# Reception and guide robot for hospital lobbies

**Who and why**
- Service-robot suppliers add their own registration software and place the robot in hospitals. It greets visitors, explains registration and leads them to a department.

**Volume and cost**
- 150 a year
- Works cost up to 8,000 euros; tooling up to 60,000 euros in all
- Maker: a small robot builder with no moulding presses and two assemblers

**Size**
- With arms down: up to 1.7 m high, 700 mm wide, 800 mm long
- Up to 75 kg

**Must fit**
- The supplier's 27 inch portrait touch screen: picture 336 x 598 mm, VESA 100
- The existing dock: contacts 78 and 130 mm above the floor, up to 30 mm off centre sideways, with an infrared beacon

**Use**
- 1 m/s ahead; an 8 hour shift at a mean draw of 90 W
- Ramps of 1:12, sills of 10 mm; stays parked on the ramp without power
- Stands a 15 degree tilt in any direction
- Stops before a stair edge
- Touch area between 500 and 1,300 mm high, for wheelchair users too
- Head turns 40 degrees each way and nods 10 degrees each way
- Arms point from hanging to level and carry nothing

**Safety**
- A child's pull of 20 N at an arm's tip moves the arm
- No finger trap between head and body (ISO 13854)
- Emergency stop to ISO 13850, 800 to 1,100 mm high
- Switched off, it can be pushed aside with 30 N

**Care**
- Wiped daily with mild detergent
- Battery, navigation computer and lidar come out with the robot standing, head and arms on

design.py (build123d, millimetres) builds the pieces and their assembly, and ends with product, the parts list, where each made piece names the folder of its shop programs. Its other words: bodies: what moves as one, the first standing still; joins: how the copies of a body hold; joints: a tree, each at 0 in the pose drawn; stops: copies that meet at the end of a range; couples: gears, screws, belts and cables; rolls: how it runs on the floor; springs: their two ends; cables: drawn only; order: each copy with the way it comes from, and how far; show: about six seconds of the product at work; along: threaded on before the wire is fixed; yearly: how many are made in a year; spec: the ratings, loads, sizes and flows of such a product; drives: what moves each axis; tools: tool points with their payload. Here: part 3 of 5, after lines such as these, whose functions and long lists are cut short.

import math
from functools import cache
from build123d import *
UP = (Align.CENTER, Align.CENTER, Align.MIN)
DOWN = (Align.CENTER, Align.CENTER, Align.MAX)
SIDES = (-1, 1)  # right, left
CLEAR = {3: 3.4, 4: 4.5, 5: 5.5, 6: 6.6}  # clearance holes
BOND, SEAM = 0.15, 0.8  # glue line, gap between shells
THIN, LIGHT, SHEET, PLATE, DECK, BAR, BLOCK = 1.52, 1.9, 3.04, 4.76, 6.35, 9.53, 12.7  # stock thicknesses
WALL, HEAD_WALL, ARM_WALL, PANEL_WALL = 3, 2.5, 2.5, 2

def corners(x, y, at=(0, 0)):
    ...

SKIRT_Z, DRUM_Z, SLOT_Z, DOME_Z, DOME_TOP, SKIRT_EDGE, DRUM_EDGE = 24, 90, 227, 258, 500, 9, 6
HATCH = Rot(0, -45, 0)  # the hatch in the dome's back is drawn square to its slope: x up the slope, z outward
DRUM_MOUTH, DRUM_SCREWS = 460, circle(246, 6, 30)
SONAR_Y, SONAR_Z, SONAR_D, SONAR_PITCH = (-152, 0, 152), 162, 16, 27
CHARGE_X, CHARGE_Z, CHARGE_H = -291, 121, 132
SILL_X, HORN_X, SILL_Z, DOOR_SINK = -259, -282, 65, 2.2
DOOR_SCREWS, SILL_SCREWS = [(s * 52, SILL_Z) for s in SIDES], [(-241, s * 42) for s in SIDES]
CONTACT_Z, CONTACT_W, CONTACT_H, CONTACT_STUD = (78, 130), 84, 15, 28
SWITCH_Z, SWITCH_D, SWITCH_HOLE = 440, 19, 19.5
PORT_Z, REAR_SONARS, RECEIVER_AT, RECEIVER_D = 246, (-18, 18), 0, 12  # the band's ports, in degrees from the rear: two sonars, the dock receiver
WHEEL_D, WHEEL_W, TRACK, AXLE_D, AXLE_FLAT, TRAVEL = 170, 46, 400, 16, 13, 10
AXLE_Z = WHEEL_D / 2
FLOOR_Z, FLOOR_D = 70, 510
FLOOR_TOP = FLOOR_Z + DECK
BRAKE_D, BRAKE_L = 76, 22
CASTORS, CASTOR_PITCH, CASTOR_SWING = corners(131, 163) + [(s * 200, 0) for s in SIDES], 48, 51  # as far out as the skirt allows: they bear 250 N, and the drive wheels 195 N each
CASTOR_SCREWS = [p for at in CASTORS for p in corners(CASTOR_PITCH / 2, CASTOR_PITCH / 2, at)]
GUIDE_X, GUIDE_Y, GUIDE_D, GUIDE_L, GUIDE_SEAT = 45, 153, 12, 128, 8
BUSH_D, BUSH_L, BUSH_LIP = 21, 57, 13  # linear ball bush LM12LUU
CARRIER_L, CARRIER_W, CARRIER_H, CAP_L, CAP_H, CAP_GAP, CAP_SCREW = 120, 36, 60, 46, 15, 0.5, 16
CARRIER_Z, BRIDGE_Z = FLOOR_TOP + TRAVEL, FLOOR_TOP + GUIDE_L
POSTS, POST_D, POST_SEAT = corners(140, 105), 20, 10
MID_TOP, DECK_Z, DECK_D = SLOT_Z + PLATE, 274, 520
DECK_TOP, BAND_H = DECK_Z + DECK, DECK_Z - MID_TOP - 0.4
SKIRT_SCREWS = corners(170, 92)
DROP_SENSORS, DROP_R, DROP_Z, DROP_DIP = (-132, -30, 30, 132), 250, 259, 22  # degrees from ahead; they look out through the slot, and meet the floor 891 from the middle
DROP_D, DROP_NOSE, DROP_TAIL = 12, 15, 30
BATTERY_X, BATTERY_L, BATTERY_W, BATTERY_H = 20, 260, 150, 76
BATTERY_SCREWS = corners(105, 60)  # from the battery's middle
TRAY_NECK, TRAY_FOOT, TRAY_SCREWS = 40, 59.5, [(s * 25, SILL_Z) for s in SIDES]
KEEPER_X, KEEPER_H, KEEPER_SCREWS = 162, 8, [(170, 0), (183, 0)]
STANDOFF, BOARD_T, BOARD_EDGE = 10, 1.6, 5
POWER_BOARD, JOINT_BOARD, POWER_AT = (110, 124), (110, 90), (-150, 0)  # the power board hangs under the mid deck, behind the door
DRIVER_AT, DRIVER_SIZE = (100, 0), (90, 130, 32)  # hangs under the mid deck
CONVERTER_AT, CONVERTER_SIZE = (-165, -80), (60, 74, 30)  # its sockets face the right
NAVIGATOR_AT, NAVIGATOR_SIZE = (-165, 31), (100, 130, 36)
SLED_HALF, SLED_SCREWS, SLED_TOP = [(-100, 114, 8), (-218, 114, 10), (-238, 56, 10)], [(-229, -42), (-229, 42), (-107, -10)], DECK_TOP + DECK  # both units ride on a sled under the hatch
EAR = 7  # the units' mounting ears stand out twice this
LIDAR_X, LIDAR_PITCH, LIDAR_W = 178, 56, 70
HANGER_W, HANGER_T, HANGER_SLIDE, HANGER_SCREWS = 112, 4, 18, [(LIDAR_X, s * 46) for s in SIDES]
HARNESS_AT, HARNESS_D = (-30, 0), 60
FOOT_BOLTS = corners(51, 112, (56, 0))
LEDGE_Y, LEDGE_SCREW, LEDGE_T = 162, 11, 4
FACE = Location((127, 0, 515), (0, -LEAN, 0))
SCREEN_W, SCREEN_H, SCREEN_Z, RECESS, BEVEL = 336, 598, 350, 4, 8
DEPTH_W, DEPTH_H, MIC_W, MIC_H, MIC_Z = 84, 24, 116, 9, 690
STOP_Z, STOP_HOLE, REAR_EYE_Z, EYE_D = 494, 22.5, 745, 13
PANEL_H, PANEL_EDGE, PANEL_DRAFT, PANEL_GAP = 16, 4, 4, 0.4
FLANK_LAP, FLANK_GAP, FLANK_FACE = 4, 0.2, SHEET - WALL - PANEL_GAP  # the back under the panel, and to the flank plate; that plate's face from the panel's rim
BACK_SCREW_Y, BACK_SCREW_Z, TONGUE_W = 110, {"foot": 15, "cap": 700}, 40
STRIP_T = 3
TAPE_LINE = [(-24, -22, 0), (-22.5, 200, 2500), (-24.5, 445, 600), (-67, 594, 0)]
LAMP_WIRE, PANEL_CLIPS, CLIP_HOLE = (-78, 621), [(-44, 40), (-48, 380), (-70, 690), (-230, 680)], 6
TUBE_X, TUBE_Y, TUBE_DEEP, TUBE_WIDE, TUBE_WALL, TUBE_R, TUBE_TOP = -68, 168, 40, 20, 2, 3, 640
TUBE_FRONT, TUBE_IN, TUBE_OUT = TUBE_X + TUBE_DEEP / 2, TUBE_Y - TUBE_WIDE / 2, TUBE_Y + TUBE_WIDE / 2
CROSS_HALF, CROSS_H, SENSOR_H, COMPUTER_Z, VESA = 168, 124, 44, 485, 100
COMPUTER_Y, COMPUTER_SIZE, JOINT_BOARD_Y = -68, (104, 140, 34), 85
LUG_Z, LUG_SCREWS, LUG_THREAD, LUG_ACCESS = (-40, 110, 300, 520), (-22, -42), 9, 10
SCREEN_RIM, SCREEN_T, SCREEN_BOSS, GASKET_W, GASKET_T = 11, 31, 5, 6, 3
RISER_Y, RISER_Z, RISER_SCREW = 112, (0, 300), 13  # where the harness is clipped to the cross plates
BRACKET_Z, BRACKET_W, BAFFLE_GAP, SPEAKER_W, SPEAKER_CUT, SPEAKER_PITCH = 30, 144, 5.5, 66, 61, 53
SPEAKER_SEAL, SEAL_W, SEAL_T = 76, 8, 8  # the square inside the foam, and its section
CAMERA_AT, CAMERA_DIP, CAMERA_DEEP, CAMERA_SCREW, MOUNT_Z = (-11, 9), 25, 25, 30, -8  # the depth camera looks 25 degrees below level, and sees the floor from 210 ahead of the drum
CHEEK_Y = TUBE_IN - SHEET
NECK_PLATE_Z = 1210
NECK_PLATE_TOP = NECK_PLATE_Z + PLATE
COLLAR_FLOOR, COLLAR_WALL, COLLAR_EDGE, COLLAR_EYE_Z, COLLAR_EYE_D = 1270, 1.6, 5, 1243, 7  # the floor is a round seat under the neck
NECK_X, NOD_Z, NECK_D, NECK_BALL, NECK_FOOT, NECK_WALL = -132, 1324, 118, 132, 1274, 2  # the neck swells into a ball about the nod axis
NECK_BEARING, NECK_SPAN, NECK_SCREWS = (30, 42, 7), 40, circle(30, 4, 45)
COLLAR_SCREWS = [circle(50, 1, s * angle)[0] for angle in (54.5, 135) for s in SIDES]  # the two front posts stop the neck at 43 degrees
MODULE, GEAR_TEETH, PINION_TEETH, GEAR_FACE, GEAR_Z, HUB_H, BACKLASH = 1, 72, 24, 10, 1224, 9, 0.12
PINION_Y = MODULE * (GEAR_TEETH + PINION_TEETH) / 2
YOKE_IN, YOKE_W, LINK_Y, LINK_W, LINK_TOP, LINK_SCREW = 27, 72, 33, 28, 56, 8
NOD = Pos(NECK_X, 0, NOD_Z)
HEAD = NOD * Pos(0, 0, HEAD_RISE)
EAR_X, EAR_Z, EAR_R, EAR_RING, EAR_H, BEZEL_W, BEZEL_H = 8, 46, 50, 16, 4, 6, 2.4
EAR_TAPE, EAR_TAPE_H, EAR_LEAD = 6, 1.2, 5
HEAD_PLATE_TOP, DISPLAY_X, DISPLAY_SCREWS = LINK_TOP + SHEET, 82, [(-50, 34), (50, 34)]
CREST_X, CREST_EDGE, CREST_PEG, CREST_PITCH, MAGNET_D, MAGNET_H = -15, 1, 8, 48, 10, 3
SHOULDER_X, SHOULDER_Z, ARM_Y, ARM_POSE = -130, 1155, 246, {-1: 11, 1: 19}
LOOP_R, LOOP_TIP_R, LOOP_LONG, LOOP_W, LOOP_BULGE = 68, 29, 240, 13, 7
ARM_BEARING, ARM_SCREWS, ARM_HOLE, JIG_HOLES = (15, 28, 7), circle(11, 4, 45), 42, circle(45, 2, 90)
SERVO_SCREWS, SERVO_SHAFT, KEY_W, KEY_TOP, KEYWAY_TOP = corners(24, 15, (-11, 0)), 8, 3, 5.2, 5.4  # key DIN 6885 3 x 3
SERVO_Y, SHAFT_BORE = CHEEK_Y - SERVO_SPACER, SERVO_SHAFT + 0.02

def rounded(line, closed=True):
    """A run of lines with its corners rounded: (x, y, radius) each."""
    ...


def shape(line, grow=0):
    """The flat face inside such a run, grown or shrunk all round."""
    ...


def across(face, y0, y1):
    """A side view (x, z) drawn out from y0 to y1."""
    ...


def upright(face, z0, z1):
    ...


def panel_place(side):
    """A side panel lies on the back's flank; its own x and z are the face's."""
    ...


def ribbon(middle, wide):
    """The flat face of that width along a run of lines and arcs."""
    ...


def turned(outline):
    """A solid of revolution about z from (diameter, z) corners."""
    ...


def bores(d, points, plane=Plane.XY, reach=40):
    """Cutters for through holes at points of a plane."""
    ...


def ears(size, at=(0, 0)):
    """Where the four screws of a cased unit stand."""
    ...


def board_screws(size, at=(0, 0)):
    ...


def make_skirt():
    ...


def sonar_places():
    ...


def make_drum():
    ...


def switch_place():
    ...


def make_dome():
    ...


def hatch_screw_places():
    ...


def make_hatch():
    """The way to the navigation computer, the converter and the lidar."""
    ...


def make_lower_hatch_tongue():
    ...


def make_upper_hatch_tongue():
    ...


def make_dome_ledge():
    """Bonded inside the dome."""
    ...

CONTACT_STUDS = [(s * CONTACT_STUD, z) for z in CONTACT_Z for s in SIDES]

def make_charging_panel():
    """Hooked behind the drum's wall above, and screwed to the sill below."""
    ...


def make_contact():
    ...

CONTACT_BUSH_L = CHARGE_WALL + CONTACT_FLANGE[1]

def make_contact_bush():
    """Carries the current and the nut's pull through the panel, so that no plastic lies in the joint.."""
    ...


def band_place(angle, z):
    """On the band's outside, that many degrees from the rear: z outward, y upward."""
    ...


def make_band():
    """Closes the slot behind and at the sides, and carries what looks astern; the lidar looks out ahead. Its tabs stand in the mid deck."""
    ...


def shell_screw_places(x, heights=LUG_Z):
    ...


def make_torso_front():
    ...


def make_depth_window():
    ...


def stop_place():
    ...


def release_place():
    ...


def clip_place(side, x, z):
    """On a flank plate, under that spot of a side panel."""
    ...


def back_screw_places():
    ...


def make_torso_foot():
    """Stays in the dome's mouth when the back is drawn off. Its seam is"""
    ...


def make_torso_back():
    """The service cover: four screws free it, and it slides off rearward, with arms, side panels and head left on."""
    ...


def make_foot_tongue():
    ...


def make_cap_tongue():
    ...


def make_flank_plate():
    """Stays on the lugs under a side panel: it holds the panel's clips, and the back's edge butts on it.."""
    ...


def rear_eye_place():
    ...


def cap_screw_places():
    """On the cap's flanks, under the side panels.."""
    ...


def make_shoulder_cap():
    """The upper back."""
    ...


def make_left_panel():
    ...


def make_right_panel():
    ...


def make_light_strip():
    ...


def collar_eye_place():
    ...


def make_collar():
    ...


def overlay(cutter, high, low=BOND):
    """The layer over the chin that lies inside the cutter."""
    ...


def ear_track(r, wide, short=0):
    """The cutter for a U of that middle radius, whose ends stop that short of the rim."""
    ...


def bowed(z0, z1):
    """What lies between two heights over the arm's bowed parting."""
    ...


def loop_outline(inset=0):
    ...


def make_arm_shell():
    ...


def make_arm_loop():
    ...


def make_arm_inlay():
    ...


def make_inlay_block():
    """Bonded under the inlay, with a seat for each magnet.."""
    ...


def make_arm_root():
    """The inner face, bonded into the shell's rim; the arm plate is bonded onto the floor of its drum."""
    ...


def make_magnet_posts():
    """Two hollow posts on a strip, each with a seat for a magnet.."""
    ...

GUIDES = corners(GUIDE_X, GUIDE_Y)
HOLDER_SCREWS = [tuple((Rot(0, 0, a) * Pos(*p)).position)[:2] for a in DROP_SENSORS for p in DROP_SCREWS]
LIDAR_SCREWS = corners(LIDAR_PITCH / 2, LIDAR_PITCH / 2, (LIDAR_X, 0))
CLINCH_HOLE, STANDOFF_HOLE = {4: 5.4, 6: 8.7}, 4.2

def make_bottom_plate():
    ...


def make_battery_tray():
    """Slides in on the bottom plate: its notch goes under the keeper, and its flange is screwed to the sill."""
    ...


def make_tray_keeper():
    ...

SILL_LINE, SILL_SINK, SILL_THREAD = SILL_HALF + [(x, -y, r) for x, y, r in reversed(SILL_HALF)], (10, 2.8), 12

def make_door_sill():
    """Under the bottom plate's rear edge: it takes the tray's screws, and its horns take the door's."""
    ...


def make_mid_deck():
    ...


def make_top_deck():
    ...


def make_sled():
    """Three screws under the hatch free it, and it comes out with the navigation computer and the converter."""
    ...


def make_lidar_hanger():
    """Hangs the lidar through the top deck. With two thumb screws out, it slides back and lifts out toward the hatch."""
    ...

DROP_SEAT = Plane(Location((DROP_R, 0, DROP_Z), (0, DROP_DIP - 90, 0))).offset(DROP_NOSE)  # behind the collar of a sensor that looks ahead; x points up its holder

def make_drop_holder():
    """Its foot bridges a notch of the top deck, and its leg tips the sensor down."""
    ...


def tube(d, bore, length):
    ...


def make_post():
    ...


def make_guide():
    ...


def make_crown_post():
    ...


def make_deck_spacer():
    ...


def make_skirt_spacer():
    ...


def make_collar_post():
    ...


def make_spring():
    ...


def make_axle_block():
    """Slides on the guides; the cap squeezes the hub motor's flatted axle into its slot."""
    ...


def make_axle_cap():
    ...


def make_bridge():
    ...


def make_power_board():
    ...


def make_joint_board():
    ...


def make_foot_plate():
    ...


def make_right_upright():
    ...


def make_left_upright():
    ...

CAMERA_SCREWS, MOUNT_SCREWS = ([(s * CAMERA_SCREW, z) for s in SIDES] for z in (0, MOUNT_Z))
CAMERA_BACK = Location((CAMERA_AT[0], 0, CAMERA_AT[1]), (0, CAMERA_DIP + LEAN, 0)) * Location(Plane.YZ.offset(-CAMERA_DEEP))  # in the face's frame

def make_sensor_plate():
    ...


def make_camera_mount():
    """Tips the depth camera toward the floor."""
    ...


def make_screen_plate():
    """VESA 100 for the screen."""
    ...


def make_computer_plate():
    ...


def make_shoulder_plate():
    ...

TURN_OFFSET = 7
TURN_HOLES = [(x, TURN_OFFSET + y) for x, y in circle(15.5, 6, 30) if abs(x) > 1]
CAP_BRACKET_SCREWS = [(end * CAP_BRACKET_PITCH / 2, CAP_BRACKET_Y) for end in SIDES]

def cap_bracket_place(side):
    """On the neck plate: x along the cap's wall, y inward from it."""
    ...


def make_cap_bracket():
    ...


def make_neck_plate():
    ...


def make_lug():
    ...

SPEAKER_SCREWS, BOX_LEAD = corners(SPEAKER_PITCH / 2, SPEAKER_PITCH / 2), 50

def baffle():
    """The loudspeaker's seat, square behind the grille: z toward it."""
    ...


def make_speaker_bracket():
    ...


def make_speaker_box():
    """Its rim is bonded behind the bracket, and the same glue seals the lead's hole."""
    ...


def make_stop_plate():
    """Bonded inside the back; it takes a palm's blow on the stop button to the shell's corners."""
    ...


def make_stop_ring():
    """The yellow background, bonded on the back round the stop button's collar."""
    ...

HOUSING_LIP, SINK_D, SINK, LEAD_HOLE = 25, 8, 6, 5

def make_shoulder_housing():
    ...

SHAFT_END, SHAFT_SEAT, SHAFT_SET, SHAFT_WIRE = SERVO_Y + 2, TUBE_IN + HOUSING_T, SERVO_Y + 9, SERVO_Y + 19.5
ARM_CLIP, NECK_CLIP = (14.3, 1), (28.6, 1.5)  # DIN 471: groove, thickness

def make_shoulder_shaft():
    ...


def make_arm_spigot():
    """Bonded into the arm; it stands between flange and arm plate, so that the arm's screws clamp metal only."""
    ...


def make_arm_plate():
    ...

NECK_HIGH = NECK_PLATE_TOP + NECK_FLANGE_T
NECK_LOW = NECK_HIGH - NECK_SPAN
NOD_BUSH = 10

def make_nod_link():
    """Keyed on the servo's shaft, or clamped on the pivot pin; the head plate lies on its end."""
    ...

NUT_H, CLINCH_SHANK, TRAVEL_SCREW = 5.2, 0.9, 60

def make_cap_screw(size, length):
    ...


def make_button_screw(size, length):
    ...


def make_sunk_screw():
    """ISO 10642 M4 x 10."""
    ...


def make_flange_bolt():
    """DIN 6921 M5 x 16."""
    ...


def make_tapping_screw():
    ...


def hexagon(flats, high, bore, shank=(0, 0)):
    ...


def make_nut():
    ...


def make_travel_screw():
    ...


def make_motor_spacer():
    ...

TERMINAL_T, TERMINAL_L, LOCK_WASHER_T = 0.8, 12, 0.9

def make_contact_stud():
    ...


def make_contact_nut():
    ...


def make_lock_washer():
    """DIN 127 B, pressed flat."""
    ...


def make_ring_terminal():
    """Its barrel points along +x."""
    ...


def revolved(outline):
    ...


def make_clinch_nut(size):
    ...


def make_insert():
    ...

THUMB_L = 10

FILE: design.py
def make_thumb_screw():
    """DIN 464 M4."""
    return revolved([(0, -THUMB_L), (3.2, -THUMB_L), (4, 0.4 - THUMB_L), (4, 0), (8, 0), (8, 6), (15.2, 6), (16, 6.4), (16, 9.1), (15.2, 9.5), (0, 9.5)])


def make_standoff():
    return tube(STANDOFF_HOLE, 3, STANDOFF)


def make_inner_ring(bore, outside, wide):
    return tube(bore + 0.32 * (outside - bore), bore, wide)


def make_outer_ring(bore, outside, wide):
    """With the balls and the seals."""
    seal, land = bore + 0.32 * (outside - bore) + 0.2, outside - 2.4
    return revolved([(seal, 0.3), (land, 0.3), (land, 0), (outside, 0), (outside, wide), (land, wide), (land, wide - 0.3), (seal, wide - 0.3)])


def make_circlip(groove, thick, lug):
    """DIN 471."""
    with BuildPart() as clip:
        with BuildSketch():
            with Locations((0, 0.12 * lug)):
                Circle(groove / 2 + 0.5 * lug)
            Rectangle(2.6 * lug, groove / 2 + lug, align=(Align.CENTER, Align.MAX))
            Circle(groove / 2 + lug, mode=Mode.INTERSECT)
            Circle(groove / 2, mode=Mode.SUBTRACT)
            Rectangle(0.9 * lug, groove, align=(Align.CENTER, Align.MAX), mode=Mode.SUBTRACT)
            with Locations(*[(s * 0.85 * lug, -groove / 2 - 0.3 * lug) for s in SIDES]):
                Circle(0.2 * lug, mode=Mode.SUBTRACT)
        extrude(amount=thick)
    return clip.part


PIN_L = 20


def make_guide_bush():
    bore = GUIDE_D + 0.04
    half = [(bore, 0.6), (17.4, 0.6), (17.4, 0), (BUSH_D - 0.8, 0), (BUSH_D, 0.4), (BUSH_D, 5.5), (BUSH_D - 1, 5.5), (BUSH_D - 1, 6.8), (BUSH_D, 6.8)]
    return revolved(half + [(d, BUSH_L - z) for d, z in reversed(half)])


def make_nod_bush():
    return revolved([(SERVO_SHAFT + 0.04, -4.5), (NOD_BUSH - 0.4, -4.5), (NOD_BUSH, -3.9), (NOD_BUSH, 0), (15, 0), (15, 1), (SERVO_SHAFT + 0.04, 1)])


def make_lead_bush():
    return revolved([(3, -3), (LEAD_HOLE, -3), (LEAD_HOLE + 0.3, -2), (LEAD_HOLE + 0.3, 0), (6.6, 0), (6.6, 0.8), (3, 0.8)])


def make_grommet(panel):
    half = [(HARNESS_D, panel / 2), (HARNESS_D + 6, panel / 2), (HARNESS_D + 6, panel / 2 + 2), (HARNESS_D - 5, panel / 2 + 2), (HARNESS_D - 8, panel / 2)]
    return revolved(half + [(d, -z) for d, z in reversed(half)])


def make_dowel(d, length):
    """ISO 8734; the end on z = 0 goes in first."""
    return revolved([(0, 0), (0.9 * d, 0), (d, 0.2 * d), (d, length - 0.08 * d), (0.86 * d, length), (0, length)])


def make_magnet():
    with BuildPart() as magnet:
        Cylinder(MAGNET_D / 2, MAGNET_H, align=UP)
        chamfer(magnet.edges().filter_by(GeomType.CIRCLE), 0.15)
    return magnet.part


def make_trim_clip():
    """Its pad is bonded into the side panel, and its split arrow snaps through the flank plate, whose face is z = 0."""
    pad, stem, barb = PANEL_H - PANEL_WALL - FLANK_FACE, CLIP_HOLE - 0.2, -SHEET - 0.1
    with BuildPart() as clip:
        add(turned([(3.6, pad), (14, pad), (14, pad - 1.4), (stem, pad - 1.4), (stem, 1.2), (10, 1.2), (10, 0), (stem, 0), (stem, barb), (stem + 1.1, barb - 0.6), (4.6, barb - 4), (3.6, barb - 4)]))
        with Locations((0, 0, 6)):
            Box(1.8, 12, 20, align=DOWN, mode=Mode.SUBTRACT)
    return clip.part


P_CLIP_D, P_CLIP_W, P_CLIP_T, P_CLIP_END = 10, 10, 1.2, 18
P_CLIP_AXIS, P_CLIP_LEGS = P_CLIP_D / 2 + P_CLIP_T, 2 * P_CLIP_T + 0.2


def make_p_clip():
    """The cables run along y; the screw is at +x."""
    r, bend, upper = P_CLIP_AXIS - P_CLIP_T / 2, 1 + P_CLIP_T / 2, P_CLIP_LEGS - P_CLIP_T / 2
    fall = math.degrees(math.asin((P_CLIP_AXIS - upper - bend) / (r + bend)))
    knee = (r + bend) * math.cos(math.radians(fall))
    with BuildPart() as clip:
        with BuildLine(Plane.XZ) as path:
            Line((P_CLIP_END, P_CLIP_T / 2), (0, P_CLIP_T / 2))
            CenterArc((0, P_CLIP_AXIS), r, -90, -270 - fall)
            CenterArc((knee, upper + bend), bend, 180 - fall, 90 + fall)
            Line((knee, upper), (P_CLIP_END, upper))
        with BuildSketch(Plane((P_CLIP_END, 0, P_CLIP_T / 2), (0, 1, 0), (-1, 0, 0))):
            Rectangle(P_CLIP_W, P_CLIP_T)
        sweep(path=path.line)
        with Locations((RISER_SCREW, 0)):
            Cylinder(2.2, 10, mode=Mode.SUBTRACT)
        fillet(clip.edges().filter_by(Axis.Z).group_by(Axis.X)[-1], 0.4 * P_CLIP_W)
    return clip.part


def make_nod_pin():
    return revolved([(0, 0), (6.4, 0), (SERVO_SHAFT, 0.8), (SERVO_SHAFT, PIN_L - 0.8), (6.4, PIN_L), (0, PIN_L)])



CASTOR_D, CASTOR_W, CASTOR_TRAIL, CASTOR_T, CASTOR_AXLE, CASTOR_HUB, CASTOR_CROWN = 50, 20, 23, 2, 6, 25, 10
CASTOR_WHEEL = Location((-CASTOR_TRAIL, 0, CASTOR_D / 2 - FLOOR_Z), (90, 0, 0))


def make_castor_plate():
    with BuildPart() as top:
        with BuildSketch():
            RectangleRounded(60, 60, 5)
            with GridLocations(CASTOR_PITCH, CASTOR_PITCH, 2, 2):
                Circle(3.1, mode=Mode.SUBTRACT)
        extrude(amount=-CASTOR_T)
        add(turned([(0, -CASTOR_T), (29, -CASTOR_T), (37, -5.6), (8, -5.6), (8, -12.2), (11.6, -12.2), (7, -14), (0, -14)]))  # upper race and king pin
    return top.part


def make_castor_fork():
    with BuildPart() as fork:
        with BuildSketch(Plane.YZ):
            with Locations((0, -CASTOR_CROWN - FLOOR_Z)):
                RectangleRounded(CASTOR_HUB + 2 * CASTOR_T, 2 * FLOOR_Z, 5)
                RectangleRounded(CASTOR_HUB, 2 * FLOOR_Z - 2 * CASTOR_T, 3, mode=Mode.SUBTRACT)
        extrude(amount=CASTOR_D, both=True)
        add(across(shape([(20, -CASTOR_CROWN, 0), (-20, -CASTOR_CROWN, 0), (-36, -62, 7.8), (20, -18, 0)]), -20, 20), mode=Mode.INTERSECT)
        add(turned([(0, -CASTOR_CROWN), (40, -CASTOR_CROWN), (37, -6), (0, -6)]))  # lower race
        Cylinder(4.1, 30, mode=Mode.SUBTRACT)
        with Locations(CASTOR_WHEEL):
            Cylinder(CASTOR_AXLE / 2, CASTOR_HUB + 12)
    return fork.part


def make_castor_wheel():
    half = [(CASTOR_AXLE + 0.2, CASTOR_HUB / 2 - 0.2), (15, CASTOR_HUB / 2 - 0.2), (15, 4), (33, 4), (33, CASTOR_W / 2), (CASTOR_D - 5, CASTOR_W / 2), (CASTOR_D, CASTOR_W / 2 - 3)]
    return revolved(half + [(d, -z) for d, z in reversed(half)])


RIM_D, AXLE_END = 136, TRACK / 2 - GUIDE_Y + CARRIER_W / 2 + 4


def make_hub_stator():
    """The lead leaves through the axle's end; the brake's magnet and springs sit on its other end."""
    near, far = WHEEL_W / 2 - 4, WHEEL_W / 2 + BRAKE_L - 4
    with BuildPart() as stator:
        add(turned([(8, -AXLE_END), (AXLE_D - 1, -AXLE_END), (AXLE_D, 0.5 - AXLE_END), (AXLE_D, -13), (RIM_D - 17, -13), (RIM_D - 17, 13), (AXLE_D, 13), (AXLE_D, near),
                    (BRAKE_D - 7, near), (BRAKE_D - 7, far), (0, far), (0, 8 - AXLE_END), (8, 8 - AXLE_END)]))
        with Locations(*[(0, s * (AXLE_FLAT / 2 + 2), -AXLE_END) for s in SIDES]):
            Box(AXLE_D, 4, CARRIER_W + 6, align=UP, mode=Mode.SUBTRACT)
    return stator.part


def make_hub_rotor():
    side, seat, lid = WHEEL_W / 2, AXLE_D + 0.1, WHEEL_W / 2 + BRAKE_L
    return revolved([(seat, -side), (44, -side), (50, 3 - side), (RIM_D - 10, 3 - side), (RIM_D - 8, -side), (RIM_D, -side), (RIM_D, side), (RIM_D - 8, side), (RIM_D - 10, side - 3), (BRAKE_D, side - 3),
                     (BRAKE_D, lid - 2), (BRAKE_D - 4, lid), (0, lid), (0, lid - 3), (BRAKE_D - 6, lid - 3), (BRAKE_D - 6, side - 5), (seat, side - 5), (seat, 14), (RIM_D - 16, 14), (RIM_D - 16, -14), (seat, -14)])


def make_tyre():
    with BuildPart() as tyre:
        Cylinder(WHEEL_D / 2, WHEEL_W)
        fillet(tyre.edges().filter_by(GeomType.CIRCLE), 9)
        Cylinder(RIM_D / 2, WHEEL_W, mode=Mode.SUBTRACT)
    return tyre.part


BATTERY_PLUGS, BATTERY_THREAD = [(-BATTERY_L / 2, s * 34, 50) for s in SIDES], 9  # CAN and XT60, facing the door


def make_battery():
    with BuildPart() as pack:
        Box(BATTERY_L, BATTERY_W, BATTERY_H, align=UP)
        fillet(pack.edges(), 4)
        with Locations(*BATTERY_PLUGS):
            Box(12, 16, 9, mode=Mode.SUBTRACT)
        add(bores(4, BATTERY_SCREWS, reach=BATTERY_THREAD), mode=Mode.SUBTRACT)  # blind inserts in its steel case
    return pack.part


EAR_T, SOCKET_Z = 2, 12


def socket(size, end, k):
    """Five sockets stand in each end of a cased unit; k runs from -2 to 2."""
    return end * size[0] / 2, k * (size[1] - 22) / 4, SOCKET_Z


def cased(size):
    """A finned case on two mounting flanges."""
    long, wide, high = size
    with BuildPart() as case:
        with BuildSketch():
            RectangleRounded(long, wide, 3)
        extrude(amount=high)
        with BuildSketch():
            RectangleRounded(long - 8, wide + 4 * EAR, 4)
            with Locations(*ears(size)):
                Circle(CLEAR[4] / 2, mode=Mode.SUBTRACT)
        extrude(amount=EAR_T)
        with Locations((0, 0, high)):
            with GridLocations(0, 8, 1, wide // 8 - 1):
                Box(long, 5, 8, align=DOWN, mode=Mode.SUBTRACT)
        with Locations(*[socket(size, end, k) for end in SIDES for k in range(-2, 3)]):
            Box(6, 10, 9, mode=Mode.SUBTRACT)
    return case.part


def make_wheel_driver():
    return cased(DRIVER_SIZE)


def make_converter():
    return cased(CONVERTER_SIZE)


def make_navigation_computer():
    return cased(NAVIGATOR_SIZE)


def make_interface_computer():
    return cased(COMPUTER_SIZE)


LIDAR_BASE, LIDAR_H, LIDAR_THREAD = 15, 39, 7


def make_lidar():
    """Hangs from its foot; its window lies in the slot."""
    with BuildPart() as lidar:
        with BuildSketch():
            RectangleRounded(LIDAR_W, LIDAR_W, 8)
        extrude(amount=-LIDAR_BASE)
        add(turned([(0, -LIDAR_BASE), (LIDAR_W - 4, -LIDAR_BASE), (LIDAR_W - 8, 2 - LIDAR_H), (LIDAR_W - 12, -LIDAR_H), (0, -LIDAR_H)]))
        add(bores(3, corners(LIDAR_PITCH / 2, LIDAR_PITCH / 2), reach=LIDAR_THREAD), mode=Mode.SUBTRACT)
    return lidar.part


SONAR_DEEP = 12


def make_sonar():
    with BuildPart() as sonar:
        with Locations(*[(0, s * SONAR_PITCH / 2, -0.3) for s in SIDES]):
            Cylinder(SONAR_D / 2 - 0.1, SONAR_DEEP, align=DOWN)
            Cylinder(SONAR_D / 2 - 1.5, 1, align=DOWN, mode=Mode.SUBTRACT)
        with Locations((0, 0, -SONAR_DEEP)):
            Box(21, SONAR_PITCH + 19, 5, align=DOWN)
    return sonar.part


RECEIVER_DEEP = 16

def make_dock_receiver():
    """Its lens stands in the band, and takes the bearing of the dock's infrared beacon."""
    with BuildPart() as receiver:
        Cylinder(RECEIVER_D / 2 - 0.1, RECEIVER_DEEP, align=DOWN)
        with Locations((0, 0, -RECEIVER_DEEP)):
            Box(24, 18, RECEIVER_DEEP / 2, align=UP)
    return receiver.part


def make_drop_sensor():
    """Looks along -z; its collar lies on its holder."""
    return revolved([(0, 1 - DROP_NOSE), (9, 1 - DROP_NOSE), (9, -DROP_NOSE), (DROP_D, -DROP_NOSE), (DROP_D, -3), (17, -3), (17, 0), (DROP_D, 0), (DROP_D, DROP_TAIL), (0, DROP_TAIL)])


def make_drop_sensor_nut():
    return hexagon(17, 4, DROP_D)


SWITCH_DEEP, SWITCH_PANEL = 30, WALL + 0.3  # the nut bears on the hollow side of a curved wall


def make_switch():
    with BuildPart() as switch:
        add(turned([(0, 2.3), (14.5, 2.3), (14.5, 1.5), (17, 1.5), (17, 2), (20.4, 2), (22, 1.2), (22, 0), (SWITCH_D, 0), (SWITCH_D, -16), (17, -16), (17, -SWITCH_DEEP), (0, -SWITCH_DEEP)]))
        with Locations(*[(s * 4.75, 0, -SWITCH_DEEP) for s in SIDES]):
            Box(0.5, 2.8, 7, align=DOWN)
    return switch.part


def make_switch_nut():
    with BuildPart() as nut:
        with BuildSketch(Plane.XY.offset(-SWITCH_PANEL)):
            RegularPolygon(11, 6, major_radius=False)
            Circle(SWITCH_D / 2, mode=Mode.SUBTRACT)
        extrude(amount=-3)
    return nut.part


STOP_D, STOP_COLLAR, STOP_BARREL, STOP_RISE, STOP_TRAVEL, STOP_DEEP = 22, 11, 13, 39, 5, 47
STOP_PANEL = WALL + LIGHT


def make_stop_body():
    return revolved([(0, -STOP_BARREL), (STOP_D, -STOP_BARREL), (STOP_D, 0), (29.5, 0), (29.5, STOP_COLLAR - 1), (27.5, STOP_COLLAR), (18.3, STOP_COLLAR), (18.3, 5), (0, 5)])


def make_stop_head():
    with BuildPart() as head:
        with Locations((0, 0, STOP_RISE)):
            Cylinder(15, 19, align=DOWN)
        fillet(head.edges().group_by(Axis.Z)[-1], 9)
        with Locations((0, 0, 5 + STOP_TRAVEL)):
            Cylinder(9, 15, align=UP)
    return head.part


def make_stop_nut():
    with BuildPart() as nut:
        with BuildSketch(Plane.XY.offset(-STOP_PANEL)):
            Circle(14.5)
            with PolarLocations(14.5, 12):
                Circle(1.4, mode=Mode.SUBTRACT)
            Circle(STOP_D / 2, mode=Mode.SUBTRACT)
        extrude(amount=-6)
    return nut.part


def make_stop_contacts():
    with BuildPart() as contacts:
        with Locations((0, 0, -STOP_BARREL)):
            Box(29.5, 29.5, 6, align=DOWN)
        with Locations(*[(s * 5, 0, -STOP_DEEP) for s in SIDES]):
            Box(9.7, 38, STOP_DEEP - STOP_BARREL - 6, align=UP)
        add(bores(5.5, corners(5, 14), Plane.XY.offset(-STOP_DEEP), 2), mode=Mode.SUBTRACT)  # terminal screws
    return contacts.part


VESA_THREAD, CAMERA_THREAD, SCREEN_DEEP = 8, 7, SCREEN_BOSS + SCREEN_T
SCREEN_SOCKETS = [(-9, -110, SCREEN_BOSS), (30, -110, SCREEN_BOSS)]  # video and touch, supply


def make_screen():
    """Open-frame touch monitor, from its VESA 100 bosses forward."""
    with BuildPart() as screen:
        with BuildSketch(Plane.XY.offset(SCREEN_BOSS)):
            RectangleRounded(SCREEN_W + 2 * SCREEN_RIM, SCREEN_H + 2 * SCREEN_RIM, 4)
        extrude(amount=SCREEN_T)
        with Locations(*corners(VESA / 2, VESA / 2)):
            Cylinder(7, SCREEN_BOSS, align=UP)
            Cylinder(2, VESA_THREAD, align=UP, mode=Mode.SUBTRACT)
        with Locations(*SCREEN_SOCKETS):
            Box(16, 8, 6, mode=Mode.SUBTRACT)
    return screen.part


def make_screen_gasket():
    """Drawn as it is sold; the front shell squeezes it by a third."""
    with BuildPart() as gasket:
        with BuildSketch():
            RectangleRounded(SCREEN_W + 2 * GASKET_W, SCREEN_H + 2 * GASKET_W, 3.5 + GASKET_W)
            RectangleRounded(SCREEN_W, SCREEN_H, 3.5, mode=Mode.SUBTRACT)
        extrude(amount=GASKET_T)
    return gasket.part


def make_depth_camera():
    with BuildPart() as camera:
        with BuildSketch():
            RectangleRounded(DEPTH_W + 6, DEPTH_H + 1, 11)
        extrude(amount=CAMERA_DEEP)
        add(bores(4, CAMERA_SCREWS, reach=CAMERA_THREAD) + bores(10, [(-28, 0), (-8, 0), (12, 0), (28, 0)], Plane.XY.offset(CAMERA_DEEP), 1), mode=Mode.SUBTRACT)
    return camera.part


MIC_DEEP, MIC_BACK, MIC_FOOT = 14, 4, MIC_Z - SCREEN_Z - SCREEN_H / 2 - SCREEN_RIM


def make_microphones():
    """A bar of four on a foot that stands on the screen."""
    with BuildPart() as bar:
        with Locations((0, -MIC_FOOT)):
            Box(MIC_W + 6, MIC_FOOT + MIC_H / 2 + 2, MIC_DEEP, align=(Align.CENTER, Align.MIN, Align.MAX))
        add(bores(4, [(35 * (k - 1.5), 0) for k in range(4)], reach=1.5), mode=Mode.SUBTRACT)
    return bar.part


EYE_DEEP = 12


def make_camera(hole):
    d = hole - 0.2
    return revolved([(0, -0.8), (0.6 * d, -0.8), (0.7 * d, 0), (d, 0), (d, -EYE_DEEP), (0, -EYE_DEEP)])


SPEAKER_FLANGE, SPEAKER_DEEP = 0.8, 33


def make_speaker():
    with BuildPart() as speaker:
        with BuildSketch():
            RectangleRounded(SPEAKER_W, SPEAKER_W, 6.5)
            with Locations(*SPEAKER_SCREWS):
                Circle(1.8, mode=Mode.SUBTRACT)
        extrude(amount=SPEAKER_FLANGE)
        add(turned([(0, 0), (SPEAKER_CUT - 1.2, 0), (51, -19), (43, -19), (43, -22), (45, -22), (45, -30), (43, -30), (43, -SPEAKER_DEEP), (0, -SPEAKER_DEEP)]))  # basket and magnet
        add(turned([(0, 1), (55, 1), (20, -15), (10, -12.5), (0, -12)]), mode=Mode.SUBTRACT)  # cone
    return speaker.part


def make_speaker_gasket():
    """Drawn as it is sold; the back squeezes it by a third, round its grille."""
    with BuildPart() as gasket:
        with BuildSketch():
            RectangleRounded(SPEAKER_SEAL + 2 * SEAL_W, SPEAKER_SEAL + 2 * SEAL_W, 8 + SEAL_W)
            RectangleRounded(SPEAKER_SEAL, SPEAKER_SEAL, 8, mode=Mode.SUBTRACT)
        extrude(amount=SEAL_T)
    return gasket.part


SERVO_BOX, SERVO_END, SERVO_CAN, SERVO_OUT, SERVO_THREAD = (58, 40, 33), 18, (31.5, 52), 15, 8
SERVO_TAIL = (SERVO_END - SERVO_BOX[0] - SERVO_CAN[1], 0, -SERVO_BOX[2] / 2)


def make_servo():
    with BuildPart() as servo:
        with BuildSketch():
            with Locations((SERVO_END - SERVO_BOX[0] / 2, 0)):
                RectangleRounded(*SERVO_BOX[:2], 3)
        extrude(amount=-SERVO_BOX[2])
        with BuildSketch(Plane(SERVO_TAIL, z_dir=(1, 0, 0))):
            Circle(SERVO_CAN[0] / 2)
        extrude(amount=SERVO_CAN[1])
        Cylinder(6.5, 1, align=UP)
        with Locations((0, 0, -SERVO_BOX[2])):  # angle sensor
            Cylinder(12, 3, align=DOWN)
        add(bores(SERVO_SHAFT + 0.1, [(0, 0)], reach=SERVO_BOX[2] - 2) + bores(4, SERVO_SCREWS, reach=SERVO_THREAD), mode=Mode.SUBTRACT)
    return servo.part


def make_servo_shaft():
    """With its key, toward +y."""
    with BuildPart() as shaft:
        add(turned([(0, 2.1 - SERVO_BOX[2]), (SERVO_SHAFT, 2.1 - SERVO_BOX[2]), (SERVO_SHAFT, SERVO_OUT - 0.4), (SERVO_SHAFT - 0.8, SERVO_OUT), (0, SERVO_OUT)]))
        with BuildSketch(Plane.XZ):
            with Locations((0, SERVO_OUT / 2 + 1)):
                SlotOverall(SERVO_OUT - 3, KEY_W, rotation=90)
        extrude(amount=-KEY_TOP)
    return shaft.part


TURN_SHAFT, TURN_FLAT, TURN_OUT, TURN_LONG, TURN_THREAD = 6, 5.5, 21, 70, 4


def make_turn_motor():
    with BuildPart() as motor:
        add(Pos(0, TURN_OFFSET) * turned([(0, 0), (37, 0), (37, -26.5), (34.5, -26.5), (34.5, -57), (14, -57), (14, -60), (32.5, -60), (32.5, -TURN_LONG), (0, -TURN_LONG)]))  # gears, motor, encoder
        Cylinder(6, 6, align=UP)
        add(bores(TURN_SHAFT + 0.06, [(0, 0)], reach=6) + bores(3, TURN_HOLES, reach=TURN_THREAD), mode=Mode.SUBTRACT)
    return motor.part


def make_turn_shaft():
    """The flat faces +x."""
    with BuildPart() as shaft:
        add(turned([(0, -5.9), (TURN_SHAFT, -5.9), (TURN_SHAFT, TURN_OUT - 0.4), (TURN_SHAFT - 0.8, TURN_OUT), (0, TURN_OUT)]))
        with Locations((TURN_FLAT, 0, TURN_OUT)):
            Box(TURN_SHAFT, TURN_SHAFT, 14, align=DOWN, mode=Mode.SUBTRACT)
    return shaft.part


DISPLAY_SIZE, DISPLAY_Z, DISPLAY_THREAD = (165, 100, 9), 54, 6
DISPLAY_HOLES = [(y, z - DISPLAY_Z) for y, z in DISPLAY_SCREWS]


def make_face_display():
    with BuildPart() as display:
        with BuildSketch():
            RectangleRounded(*DISPLAY_SIZE[:2], 4)
        extrude(amount=DISPLAY_SIZE[2])
        add(bores(3, DISPLAY_HOLES, reach=DISPLAY_THREAD), mode=Mode.SUBTRACT)
    return display.part


def make_left_ear_lamp():
    """LED tape, as it lies on the chin."""
    with BuildPart() as lamp:
        add(overlay(ear_track(EAR_R - EAR_RING / 2, EAR_TAPE, 3), EAR_TAPE_H + BOND))
    return lamp.part


def make_right_ear_lamp():
    with BuildPart() as lamp:
        add(make_left_ear_lamp().mirror(Plane.XZ))
    return lamp.part


TAPE_W, TAPE_H, CORD_GAP = 8, 6, 24


def make_arm_lamp():
    """Side-bend LED cord, as it lies on the arm root all round under the loop."""
    with BuildPart() as lamp:
        add(upright(loop_outline(-TAPE_W / 2) - loop_outline(TAPE_W / 2), -10, 40))
        add(bowed(0, TAPE_H), mode=Mode.INTERSECT)
        with Locations((-LOOP_R, 0)):
            Box(2 * TAPE_W, CORD_GAP, 40, mode=Mode.SUBTRACT)
    return lamp.part


def make_light_cord():
    """Side-bend LED cord, as it lies behind a light strip."""
    with BuildPart() as cord:
        add(upright(ribbon(rounded(TAPE_LINE, closed=False), TAPE_W), 0, TAPE_H))
    return cord.part


# Places

FLIP, HERE = Rot(180, 0, 0), Pos()
CROSS = FACE * Location(Plane.YZ.offset(TUBE_FRONT))  # the cross plates: x to the left, y up the face, z forward
NECK = Pos(NECK_X, 0, 0)
DRIVER = Pos(*DRIVER_AT, SLOT_Z) * FLIP
CONVERTER = Pos(*CONVERTER_AT, SLED_TOP) * Rot(0, 0, -90)
NAVIGATOR = Pos(*NAVIGATOR_AT, SLED_TOP)
COMPUTER = CROSS * Location(Plane((COMPUTER_Y, COMPUTER_Z, 0), (0, 1, 0), (0, 0, -1)))
BATTERY = Pos(BATTERY_X, 0, FLOOR_TOP + SHEET)
CAMERA = FACE * CAMERA_BACK
POWER_POSTS = Pos(*POWER_AT, MID_TOP) * Rot(0, 180, 0)
JOINT_POSTS = CROSS * Pos(JOINT_BOARD_Y, COMPUTER_Z, PLATE) * Rot(0, 180, 0)
POWER, JOINTS = POWER_POSTS * Pos(0, 0, STANDOFF), JOINT_POSTS * Pos(0, 0, STANDOFF)
BAFFLE = FACE * Location(baffle())
BOX = BAFFLE * Pos(0, 0, -SHEET - BOND)
CHARGE = Location(Plane.YZ.offset(CHARGE_X))
PINION = NECK * Pos(0, PINION_Y) * Rot(0, 0, 1.5 * 360 / PINION_TEETH)
NOD_SERVO = NOD * Location(Plane((0, -YOKE_IN, 0), (0, 0, -1), (0, -1, 0)))
NOD_FAR = NOD * Rot(-90, 0, 0)
DISPLAY = HEAD * Location(Plane.YZ.offset(DISPLAY_X)) * Pos(0, DISPLAY_Z)
STOP, SWITCH = FACE * Location(stop_place()), Location(switch_place())
RECEIVER, RELEASE = Location(band_place(RECEIVER_AT, PORT_Z)), FACE * Location(release_place())
SONARS = [Location(p) for p in sonar_places()] + [Location(band_place(a, PORT_Z)) * Rot(0, 0, 90) for a in REAR_SONARS]
DROPS = [Rot(0, 0, a) * Location(DROP_SEAT) for a in DROP_SENSORS]
COVER_SCREWS = [HATCH * Location(p) for p in hatch_screw_places()] + [FACE * Location(p) for p in back_screw_places()]
RADIAL = Rot(0, 90, 0)  # a set screw that points in from +x


def wheel_unit(side):
    """y points outward."""
    return Location((0, side * GUIDE_Y, 0), (0, 0, 90 - 90 * side))


def hub(side):
    return wheel_unit(side) * Location((0, TRACK / 2 - GUIDE_Y, AXLE_Z), (-90, 0, 0))


def shoulder(side):
    """x upward, z outward."""
    return Location(Plane((SHOULDER_X, 0, SHOULDER_Z), (0, 0, 1), (0, side, 0)))


def swing(side):
    """x along the arm, z outward."""
    return shoulder(side) * Rot(0, 0, 180 - side * ARM_POSE[side])


def arm(side):
    return swing(side) * Pos(0, 0, ARM_Y)


def strip(side, y):
    """A flat piece in a side panel, with its face y from the rim and its thickness toward the right."""
    return FACE * panel_place(side) * Location(Plane.XZ.offset(-y))


def link(side):
    return NOD * Pos(0, side * (LINK_Y + BAR / 2)) * Rot(90, 0, 0)


def lug(side, z):
    return FACE * Pos(0, 0, z) * (HERE if side > 0 else FLIP)


def riser(side, z):
    """A P-clip behind a cross plate, its screw toward that side."""
    return CROSS * Pos(side * RISER_Y, z) * (FLIP if side > 0 else Rot(0, 180, 0))


def terminal(side, z):
    """On the stud of that side of a contact, its barrel toward the middle."""
    return CHARGE * Location((side * CONTACT_STUD, z, CONTACT_BUSH_L), (0, 0, 90 + 90 * side))


def at(place, points, z=0, turn=HERE):
    """Places at points of a plane, z above it."""
    return [place * Pos(x, y, z) * turn for x, y in points]


if __name__ == "__main__":
    castor_plate, castor_fork, castor_wheel = make_castor_plate(), make_castor_fork(), make_castor_wheel()
    guide, guide_bush, spring, block, cap, bridge = make_guide(), make_guide_bush(), make_spring(), make_axle_block(), make_axle_cap(), make_bridge()
    stator, rotor, tyre, post, deck_spacer, skirt_spacer = make_hub_stator(), make_hub_rotor(), make_tyre(), make_post(), make_deck_spacer(), make_skirt_spacer()
    nut, clinch_nut, standoff, tapping_screw = make_nut(), make_clinch_nut(6), make_standoff(), make_tapping_screw()
    magnet, trim_clip, p_clip, clip_nut, risers = make_magnet(), make_trim_clip(), make_p_clip(), make_clinch_nut(4), [riser(s, z) for s in SIDES for z in RISER_Z]
    sonar, contact, ledge, cap_bracket = make_sonar(), make_contact(), make_dome_ledge(), make_cap_bracket()
    shoulder_plate, shell_lug, light_strip, light_cord = make_shoulder_plate(), make_lug(), make_light_strip(), make_light_cord()
    servo, servo_shaft, motor_spacer, housing, shaft = make_servo(), make_servo_shaft(), make_motor_spacer(), make_shoulder_housing(), make_shoulder_shaft()
    arm_inner, arm_outer, arm_clip = make_inner_ring(*ARM_BEARING), make_outer_ring(*ARM_BEARING), make_circlip(*ARM_CLIP, 3.6)
    neck_inner, neck_outer, collar_post, nod_link, crown_post = make_inner_ring(*NECK_BEARING), make_outer_ring(*NECK_BEARING), make_collar_post(), make_nod_link(), make_crown_post()
    arm_root, arm_shell, arm_loop, arm_inlay, arm_lamp = make_arm_root(), make_arm_shell(), make_arm_loop(), make_arm_inlay(), make_arm_lamp()
    arm_spigot, arm_plate, magnet_posts, flange_bolt, sunk_screw = make_arm_spigot(), make_arm_plate(), make_magnet_posts(), make_flange_bolt(), make_sunk_screw()
    drop_sensor, drop_nut, stud, contact_bush, ring_terminal = make_drop_sensor(), make_drop_sensor_nut(), make_contact_stud(), make_contact_bush(), make_ring_terminal()
    lock_washer, contact_nut, inlay_block = make_lock_washer(), make_contact_nut(), make_inlay_block()
    drop_holder, thumb_screw, insert, flank_plate, foot_tongue, cap_tongue = make_drop_holder(), make_thumb_screw(), make_insert(), make_flank_plate(), make_foot_tongue(), make_cap_tongue()
    lower_tongue, upper_tongue = make_lower_hatch_tongue(), make_upper_hatch_tongue()
    stud_tops = [CHARGE * Pos(s * CONTACT_STUD, z, CONTACT_BUSH_L + TERMINAL_T * (s == wired)) for wired, z in zip(SIDES, CONTACT_Z) for s in SIDES]
    guide_xs, arm_seats, neck_seats = [(s * GUIDE_X, 0) for s in SIDES], (TUBE_IN, SHAFT_SEAT - ARM_BEARING[2]), (NECK_LOW, NECK_HIGH - NECK_BEARING[2])
    assembly = Compound(children=[
        Pos(0, 0, FLOOR_Z) * make_bottom_plate(),  # Bottom plate-1
        *[p * castor_plate for p in at(HERE, CASTORS, FLOOR_Z)],  # Castor plate
        *[p * castor_fork for p in at(HERE, CASTORS, FLOOR_Z)],  # Castor fork
        *[p * castor_wheel for p in at(HERE, CASTORS, FLOOR_Z, CASTOR_WHEEL)],  # Castor wheel
        *[p * make_button_screw(5, 8) for p in at(HERE, CASTOR_SCREWS, FLOOR_Z - CASTOR_T, FLIP)],  # Castor screw
        *[p * guide for s in SIDES for p in at(wheel_unit(s), guide_xs, FLOOR_TOP)],  # Guide
        *[p * flange_bolt for p in at(HERE, GUIDES, FLOOR_Z, FLIP)],  # Guide bolt
        *[p * make_cap_screw(6, 16) for p in at(HERE, POSTS, FLOOR_Z, FLIP)],  # Floor screw
        *[wheel_unit(s) * Pos(0, 0, CARRIER_Z) * block for s in SIDES],  # Axle block
        *[p * guide_bush for s in SIDES for p in at(wheel_unit(s), guide_xs, CARRIER_Z)],  # Guide bush
        *[wheel_unit(s) * Pos(0, 0, CARRIER_Z - CAP_GAP) * cap for s in SIDES],  # Axle cap
        *[p * make_cap_screw(6, 25) for s in SIDES for p in at(wheel_unit(s), [(-CAP_SCREW, 0), (CAP_SCREW, 0)], CARRIER_Z - CAP_GAP - CAP_H, FLIP)],  # Axle screw
        *[hub(s) * stator for s in SIDES],  # Hub motor stator
        *[hub(s) * rotor for s in SIDES],  # Hub motor rotor
        *[hub(s) * tyre for s in SIDES],  # Tyre
        *[p * spring for s in SIDES for p in at(wheel_unit(s), guide_xs, CARRIER_Z + CARRIER_H)],  # Spring
        *[wheel_unit(s) * Pos(0, 0, BRIDGE_Z) * bridge for s in SIDES],  # Bridge
        *[p * flange_bolt for s in SIDES for p in at(wheel_unit(s), guide_xs, BRIDGE_Z + PLATE)],  # Bridge screw
        *[wheel_unit(s) * Pos(0, 0, CARRIER_Z + CARRIER_H + TRAVEL + TRAVEL_SCREW) * make_travel_screw() for s in SIDES],  # Travel screw
        *[wheel_unit(s) * Pos(0, 0, BRIDGE_Z + PLATE) * nut for s in SIDES],  # Lock nut
        BATTERY * make_battery(),  # Battery-1
        Pos(0, 0, FLOOR_TOP) * make_battery_tray(),  # Battery tray-1
        *[p * sunk_screw for p in at(BATTERY, BATTERY_SCREWS, -SHEET, FLIP)],  # Battery screw
        *[p * make_button_screw(4, 12) for p in at(CHARGE, TRAY_SCREWS, SILL_X - SHEET - CHARGE_X, FLIP)],  # Tray screw
        Pos(0, 0, FLOOR_TOP) * make_tray_keeper(),  # Tray keeper-1
        *[p * make_button_screw(4, 12) for p in at(HERE, KEEPER_SCREWS, FLOOR_TOP + KEEPER_H)],  # Keeper screw
        Pos(0, 0, FLOOR_Z - BLOCK) * make_door_sill(),  # Door sill-1
        *[p * make_button_screw(5, 16) for p in at(HERE, SILL_SCREWS, FLOOR_Z - BLOCK + SILL_SINK[1], FLIP)],  # Sill screw
        *[p * standoff for p in at(POWER_POSTS, board_screws(POWER_BOARD)) + at(JOINT_POSTS, board_screws(JOINT_BOARD))],  # Standoff
        POWER * make_power_board(),  # Power board-1
        *[p * make_button_screw(3, 6) for p in at(POWER, board_screws(POWER_BOARD), BOARD_T) + at(JOINTS, board_screws(JOINT_BOARD), BOARD_T)],  # Board screw
        DRIVER * make_wheel_driver(),  # Wheel driver-1
        CONVERTER * make_converter(),  # Converter-1
        NAVIGATOR * make_navigation_computer(),  # Navigation computer-1
        COMPUTER * make_interface_computer(),  # Interface computer-1
        *[p * make_button_screw(4, 8) for unit, size in ((DRIVER, DRIVER_SIZE), (CONVERTER, CONVERTER_SIZE), (NAVIGATOR, NAVIGATOR_SIZE), (COMPUTER, COMPUTER_SIZE)) for p in at(unit, ears(size), EAR_T)],  # Case screw
        Pos(0, 0, DECK_TOP) * make_sled(),  # Sled-1
        *[p * make_button_screw(4, 12) for p in at(HERE, SLED_SCREWS, SLED_TOP)],  # Sled screw
        *[p * post for p in at(HERE, POSTS, FLOOR_TOP)],  # Post
        HERE * make_drum(),  # Drum-1
        *[p * make_button_screw(4, 8) for p in at(HERE, DRUM_SCREWS, SLOT_Z - WALL, FLIP)],  # Drum screw
        *[p * sonar for p in SONARS],  # Sonar
        HERE * make_charging_panel(),  # Charging panel-1
        *[CHARGE * Pos(0, z, -SHEET) * contact for z in CONTACT_Z],  # Charging contact
        *[p * stud for p in at(CHARGE, CONTACT_STUDS, -SHEET)],  # Contact stud
        *[p * contact_bush for p in at(CHARGE, CONTACT_STUDS)],  # Contact bush
        *[terminal(s, z) * ring_terminal for s, z in zip(SIDES, CONTACT_Z)],  # Ring terminal
        *[p * lock_washer for p in stud_tops],  # Lock washer
        *[p * Pos(0, 0, LOCK_WASHER_T) * contact_nut for p in stud_tops],  # Contact nut
        *[p * make_button_screw(4, 16) for p in at(CHARGE, DOOR_SCREWS, DOOR_SINK, FLIP)],  # Door screw
        Pos(0, 0, SLOT_Z) * make_mid_deck(),  # Mid deck-1
        Pos(*HARNESS_AT, SLOT_Z + PLATE / 2) * make_grommet(PLATE),  # Mid grommet-1
        Pos(0, 0, MID_TOP) * make_band(),  # Band-1
        RECEIVER * make_dock_receiver(),  # Dock receiver-1
        RELEASE * make_switch(),  # Brake release switch-1
        RELEASE * Pos(0, 0, SWITCH_PANEL - WALL) * make_switch_nut(),  # Brake release nut-1
        *[p * deck_spacer for p in at(HERE, POSTS, MID_TOP)],  # Deck spacer
        Pos(0, 0, DECK_Z) * make_top_deck(),  # Top deck-1
        Pos(*HARNESS_AT, DECK_Z + DECK / 2) * make_grommet(DECK),  # Top grommet-1
        *[p * make_cap_screw(6, 55) for p in at(HERE, POSTS, DECK_TOP)],  # Deck screw
        *[p * clinch_nut for p in at(HERE, FOOT_BOLTS, DECK_Z, FLIP)],  # Clinch nut
        Pos(LIDAR_X, 0, DECK_Z) * make_lidar(),  # Lidar-1
        Pos(0, 0, DECK_TOP) * make_lidar_hanger(),  # Lidar hanger-1
        *[p * make_button_screw(3, 16) for p in at(HERE, LIDAR_SCREWS, DECK_TOP + HANGER_T)],  # Lidar screw
        *[p * thumb_screw for p in at(HERE, HANGER_SCREWS, DECK_TOP + HANGER_T)],  # Thumb screw
        *[Rot(0, 0, a) * drop_holder for a in DROP_SENSORS],  # Drop holder
        *[p * drop_sensor for p in DROPS],  # Drop sensor
        *[p * Pos(0, 0, LIGHT) * drop_nut for p in DROPS],  # Drop sensor nut
        *[p * make_button_screw(4, 8) for p in at(HERE, HOLDER_SCREWS, DECK_TOP + LIGHT)],  # Holder screw
        HERE * make_skirt(),  # Skirt-1
        *[p * skirt_spacer for p in at(HERE, SKIRT_SCREWS, SKIRT_Z + WALL)],  # Skirt spacer
        *[p * make_button_screw(5, 16) for p in at(HERE, SKIRT_SCREWS, FLOOR_TOP)],  # Spacer screw
        *[p * make_button_screw(5, 12) for p in at(HERE, SKIRT_SCREWS, SKIRT_Z, FLIP)],  # Skirt screw
        HERE * make_dome(),  # Dome-1
        *[Rot(0, 0, turn) * ledge for turn in (180, 0)],  # Dome ledge
        *[p * make_button_screw(4, 10) for p in at(HERE, corners(LEDGE_SCREW, LEDGE_Y), DECK_TOP + LEDGE_T)],  # Ledge screw
        *[p * lower_tongue for p in COVER_SCREWS[:2]],  # Lower hatch tongue
        *[p * upper_tongue for p in COVER_SCREWS[2:4]],  # Upper hatch tongue
        HATCH * make_hatch(),  # Hatch-1
        *[p * Pos(0, 0, -WALL - 0.02) * insert for p in COVER_SCREWS],  # Insert
        *[p * make_button_screw(4, 8) for p in COVER_SCREWS],  # Cover screw
        SWITCH * make_switch(),  # Power switch-1
        SWITCH * make_switch_nut(),  # Power switch nut-1

        Pos(0, 0, DECK_TOP) * make_foot_plate(),  # Foot plate-1
        *[p * make_cap_screw(6, 20) for p in at(HERE, FOOT_BOLTS, DECK_TOP + DECK)],  # Foot bolt
        FACE * Pos(TUBE_X, -TUBE_Y) * make_right_upright(),  # Right upright-1
        FACE * Pos(TUBE_X, TUBE_Y) * make_left_upright(),  # Left upright-1
        CROSS * make_sensor_plate(),  # Sensor plate-1
        CROSS * Pos(0, SCREEN_Z) * make_screen_plate(),  # Screen plate-1
        CROSS * Pos(0, COMPUTER_Z) * make_computer_plate(),  # Computer plate-1
        *[Location(Plane.XZ.offset(y)) * shoulder_plate for y in (CHEEK_Y, -TUBE_IN)],  # Shoulder plate
        NECK * Pos(0, 0, NECK_PLATE_Z) * make_neck_plate(),  # Neck plate-1
        *[lug(s, z) * shell_lug for s in SIDES for z in LUG_Z],  # Lug
        *[lug(s, z) * Location((TUBE_X, TUBE_OUT - TUBE_WALL, 0), (90, 0, 0)) * make_cap_screw(5, 12) for s in SIDES for z in LUG_Z],  # Lug screw
        *[p * p_clip for p in risers],  # P-clip
        *[p * Pos(RISER_SCREW, 0, -SHEET) * FLIP * clip_nut for p in risers],  # Clip nut
        *[p * Pos(RISER_SCREW, 0, P_CLIP_LEGS) * make_button_screw(4, 8) for p in risers],  # Clip screw
        JOINTS * make_joint_board(),  # Joint board-1
        CROSS * Pos(0, SCREEN_Z, SHEET) * make_screen(),  # Screen-1
        *[p * make_button_screw(4, 10) for p in at(CROSS, corners(VESA / 2, VESA / 2, (0, SCREEN_Z)), 0, FLIP)],  # Screen screw
        CROSS * Pos(0, SCREEN_Z, SHEET + SCREEN_DEEP) * make_screen_gasket(),  # Screen gasket-1
        CROSS * Pos(0, MIC_Z, SHEET + SCREEN_DEEP - MIC_BACK) * make_microphones(),  # Microphone array-1
        CAMERA * make_depth_camera(),  # Depth camera-1
        *[p * make_button_screw(4, 8) for p in at(CAMERA, CAMERA_SCREWS, -SHEET, FLIP)],  # Camera screw
        FACE * make_camera_mount(),  # Camera mount-1
        *[p * clip_nut for p in at(CROSS, MOUNT_SCREWS, 2 * SHEET)],  # Mount nut
        *[p * make_button_screw(4, 12) for p in at(CROSS, MOUNT_SCREWS, -SHEET, FLIP)],  # Mount screw
        FACE * make_speaker_bracket(),  # Speaker bracket-1
        BOX * make_speaker_box(),  # Speaker box-1
        BAFFLE * make_speaker(),  # Loudspeaker-1
        BAFFLE * make_speaker_gasket(),  # Speaker gasket-1
        *[p * make_button_screw(3, 5) for p in at(BAFFLE, SPEAKER_SCREWS, SPEAKER_FLANGE)],  # Speaker screw
        FACE * make_torso_front(),  # Torso front-1
        FACE * Location(Plane.YZ.offset(-WALL)) * make_depth_window(),  # Depth window-1
        FACE * make_torso_foot(),  # Torso foot-1
        *[FACE * Pos(0, s * BACK_SCREW_Y) * foot_tongue for s in SIDES],  # Foot tongue

        *[FACE * Pos(0, s * BACK_SCREW_Y) * cap_tongue for s in SIDES],  # Cap tongue
        *[strip(s, s * (FLANK_FACE - SHEET / 2) + SHEET / 2) * flank_plate for s in SIDES],  # Flank plate
        FACE * make_torso_back(),  # Torso back-1
        *[FACE * Location(p) * make_button_screw(4, 8) for x in LUG_SCREWS for p in shell_screw_places(x)],  # Shell screw
        STOP * Pos(0, 0, -STOP_PANEL) * make_stop_plate(),  # Stop plate-1
        STOP * Pos(0, 0, BOND) * make_stop_ring(),  # Stop ring-1
        STOP * make_stop_body(),  # Stop button body-1
        STOP * make_stop_head(),  # Stop button head-1
        STOP * make_stop_nut(),  # Stop button nut-1
        STOP * make_stop_contacts(),  # Stop button contacts-1
        FACE * make_shoulder_cap(),  # Shoulder cap-1
        *[cap_bracket_place(s) * cap_bracket for s in SIDES],  # Cap bracket
        *[p * make_button_screw(4, 8) for s in SIDES for p in at(cap_bracket_place(s), CAP_BRACKET_SCREWS, SHEET)],  # Bracket screw
        *[FACE * Location(p) * Pos(0, 0, -WALL - BOND - SHEET) * FLIP * clip_nut for p in cap_screw_places()],  # Cap nut
        *[FACE * Location(p) * make_button_screw(4, 10) for p in cap_screw_places()],  # Shoulder cap screw
        FACE * Location(rear_eye_place()) * make_camera(EYE_D),  # Rear camera-1
        FACE * panel_place(-1) * make_right_panel(),  # Right panel-1
        FACE * panel_place(1) * make_left_panel(),  # Left panel-1
        *[FACE * Location(clip_place(s, *p)) * trim_clip for s in SIDES for p in PANEL_CLIPS],  # Trim clip
        *[strip(s, s * (PANEL_H - STRIP_T / 2) + STRIP_T / 2) * light_strip for s in SIDES],  # Light strip
        *[strip(s, s * (PANEL_H - STRIP_T - TAPE_H / 2) + TAPE_H / 2) * light_cord for s in SIDES],  # Light cord
        HERE * make_collar(),  # Collar-1
        Location(collar_eye_place()) * make_camera(COLLAR_EYE_D),  # Face camera-1
        *[p * collar_post for p in at(NECK, COLLAR_SCREWS, NECK_PLATE_TOP)],  # Collar post
        *[p * make_cap_screw(5, 12) for p in at(NECK, COLLAR_SCREWS, NECK_PLATE_Z, FLIP)],  # Post screw
        *[p * make_button_screw(5, 10) for p in at(NECK, COLLAR_SCREWS, COLLAR_FLOOR)],  # Collar screw

        *[p * servo for p in (shoulder(-1) * Pos(0, 0, SERVO_Y), shoulder(1) * Pos(0, 0, SERVO_Y), NOD_SERVO)],  # Servo
        *[p * servo_shaft for p in (swing(-1) * Pos(0, 0, SERVO_Y), swing(1) * Pos(0, 0, SERVO_Y), NOD_SERVO * Rot(0, 0, 90))],  # Servo shaft
        *[p * motor_spacer for s in SIDES for p in at(shoulder(s), SERVO_SCREWS, SERVO_Y)],  # Motor spacer
        *[shoulder(s) * Pos(0, 0, TUBE_IN) * housing for s in SIDES],  # Shoulder housing
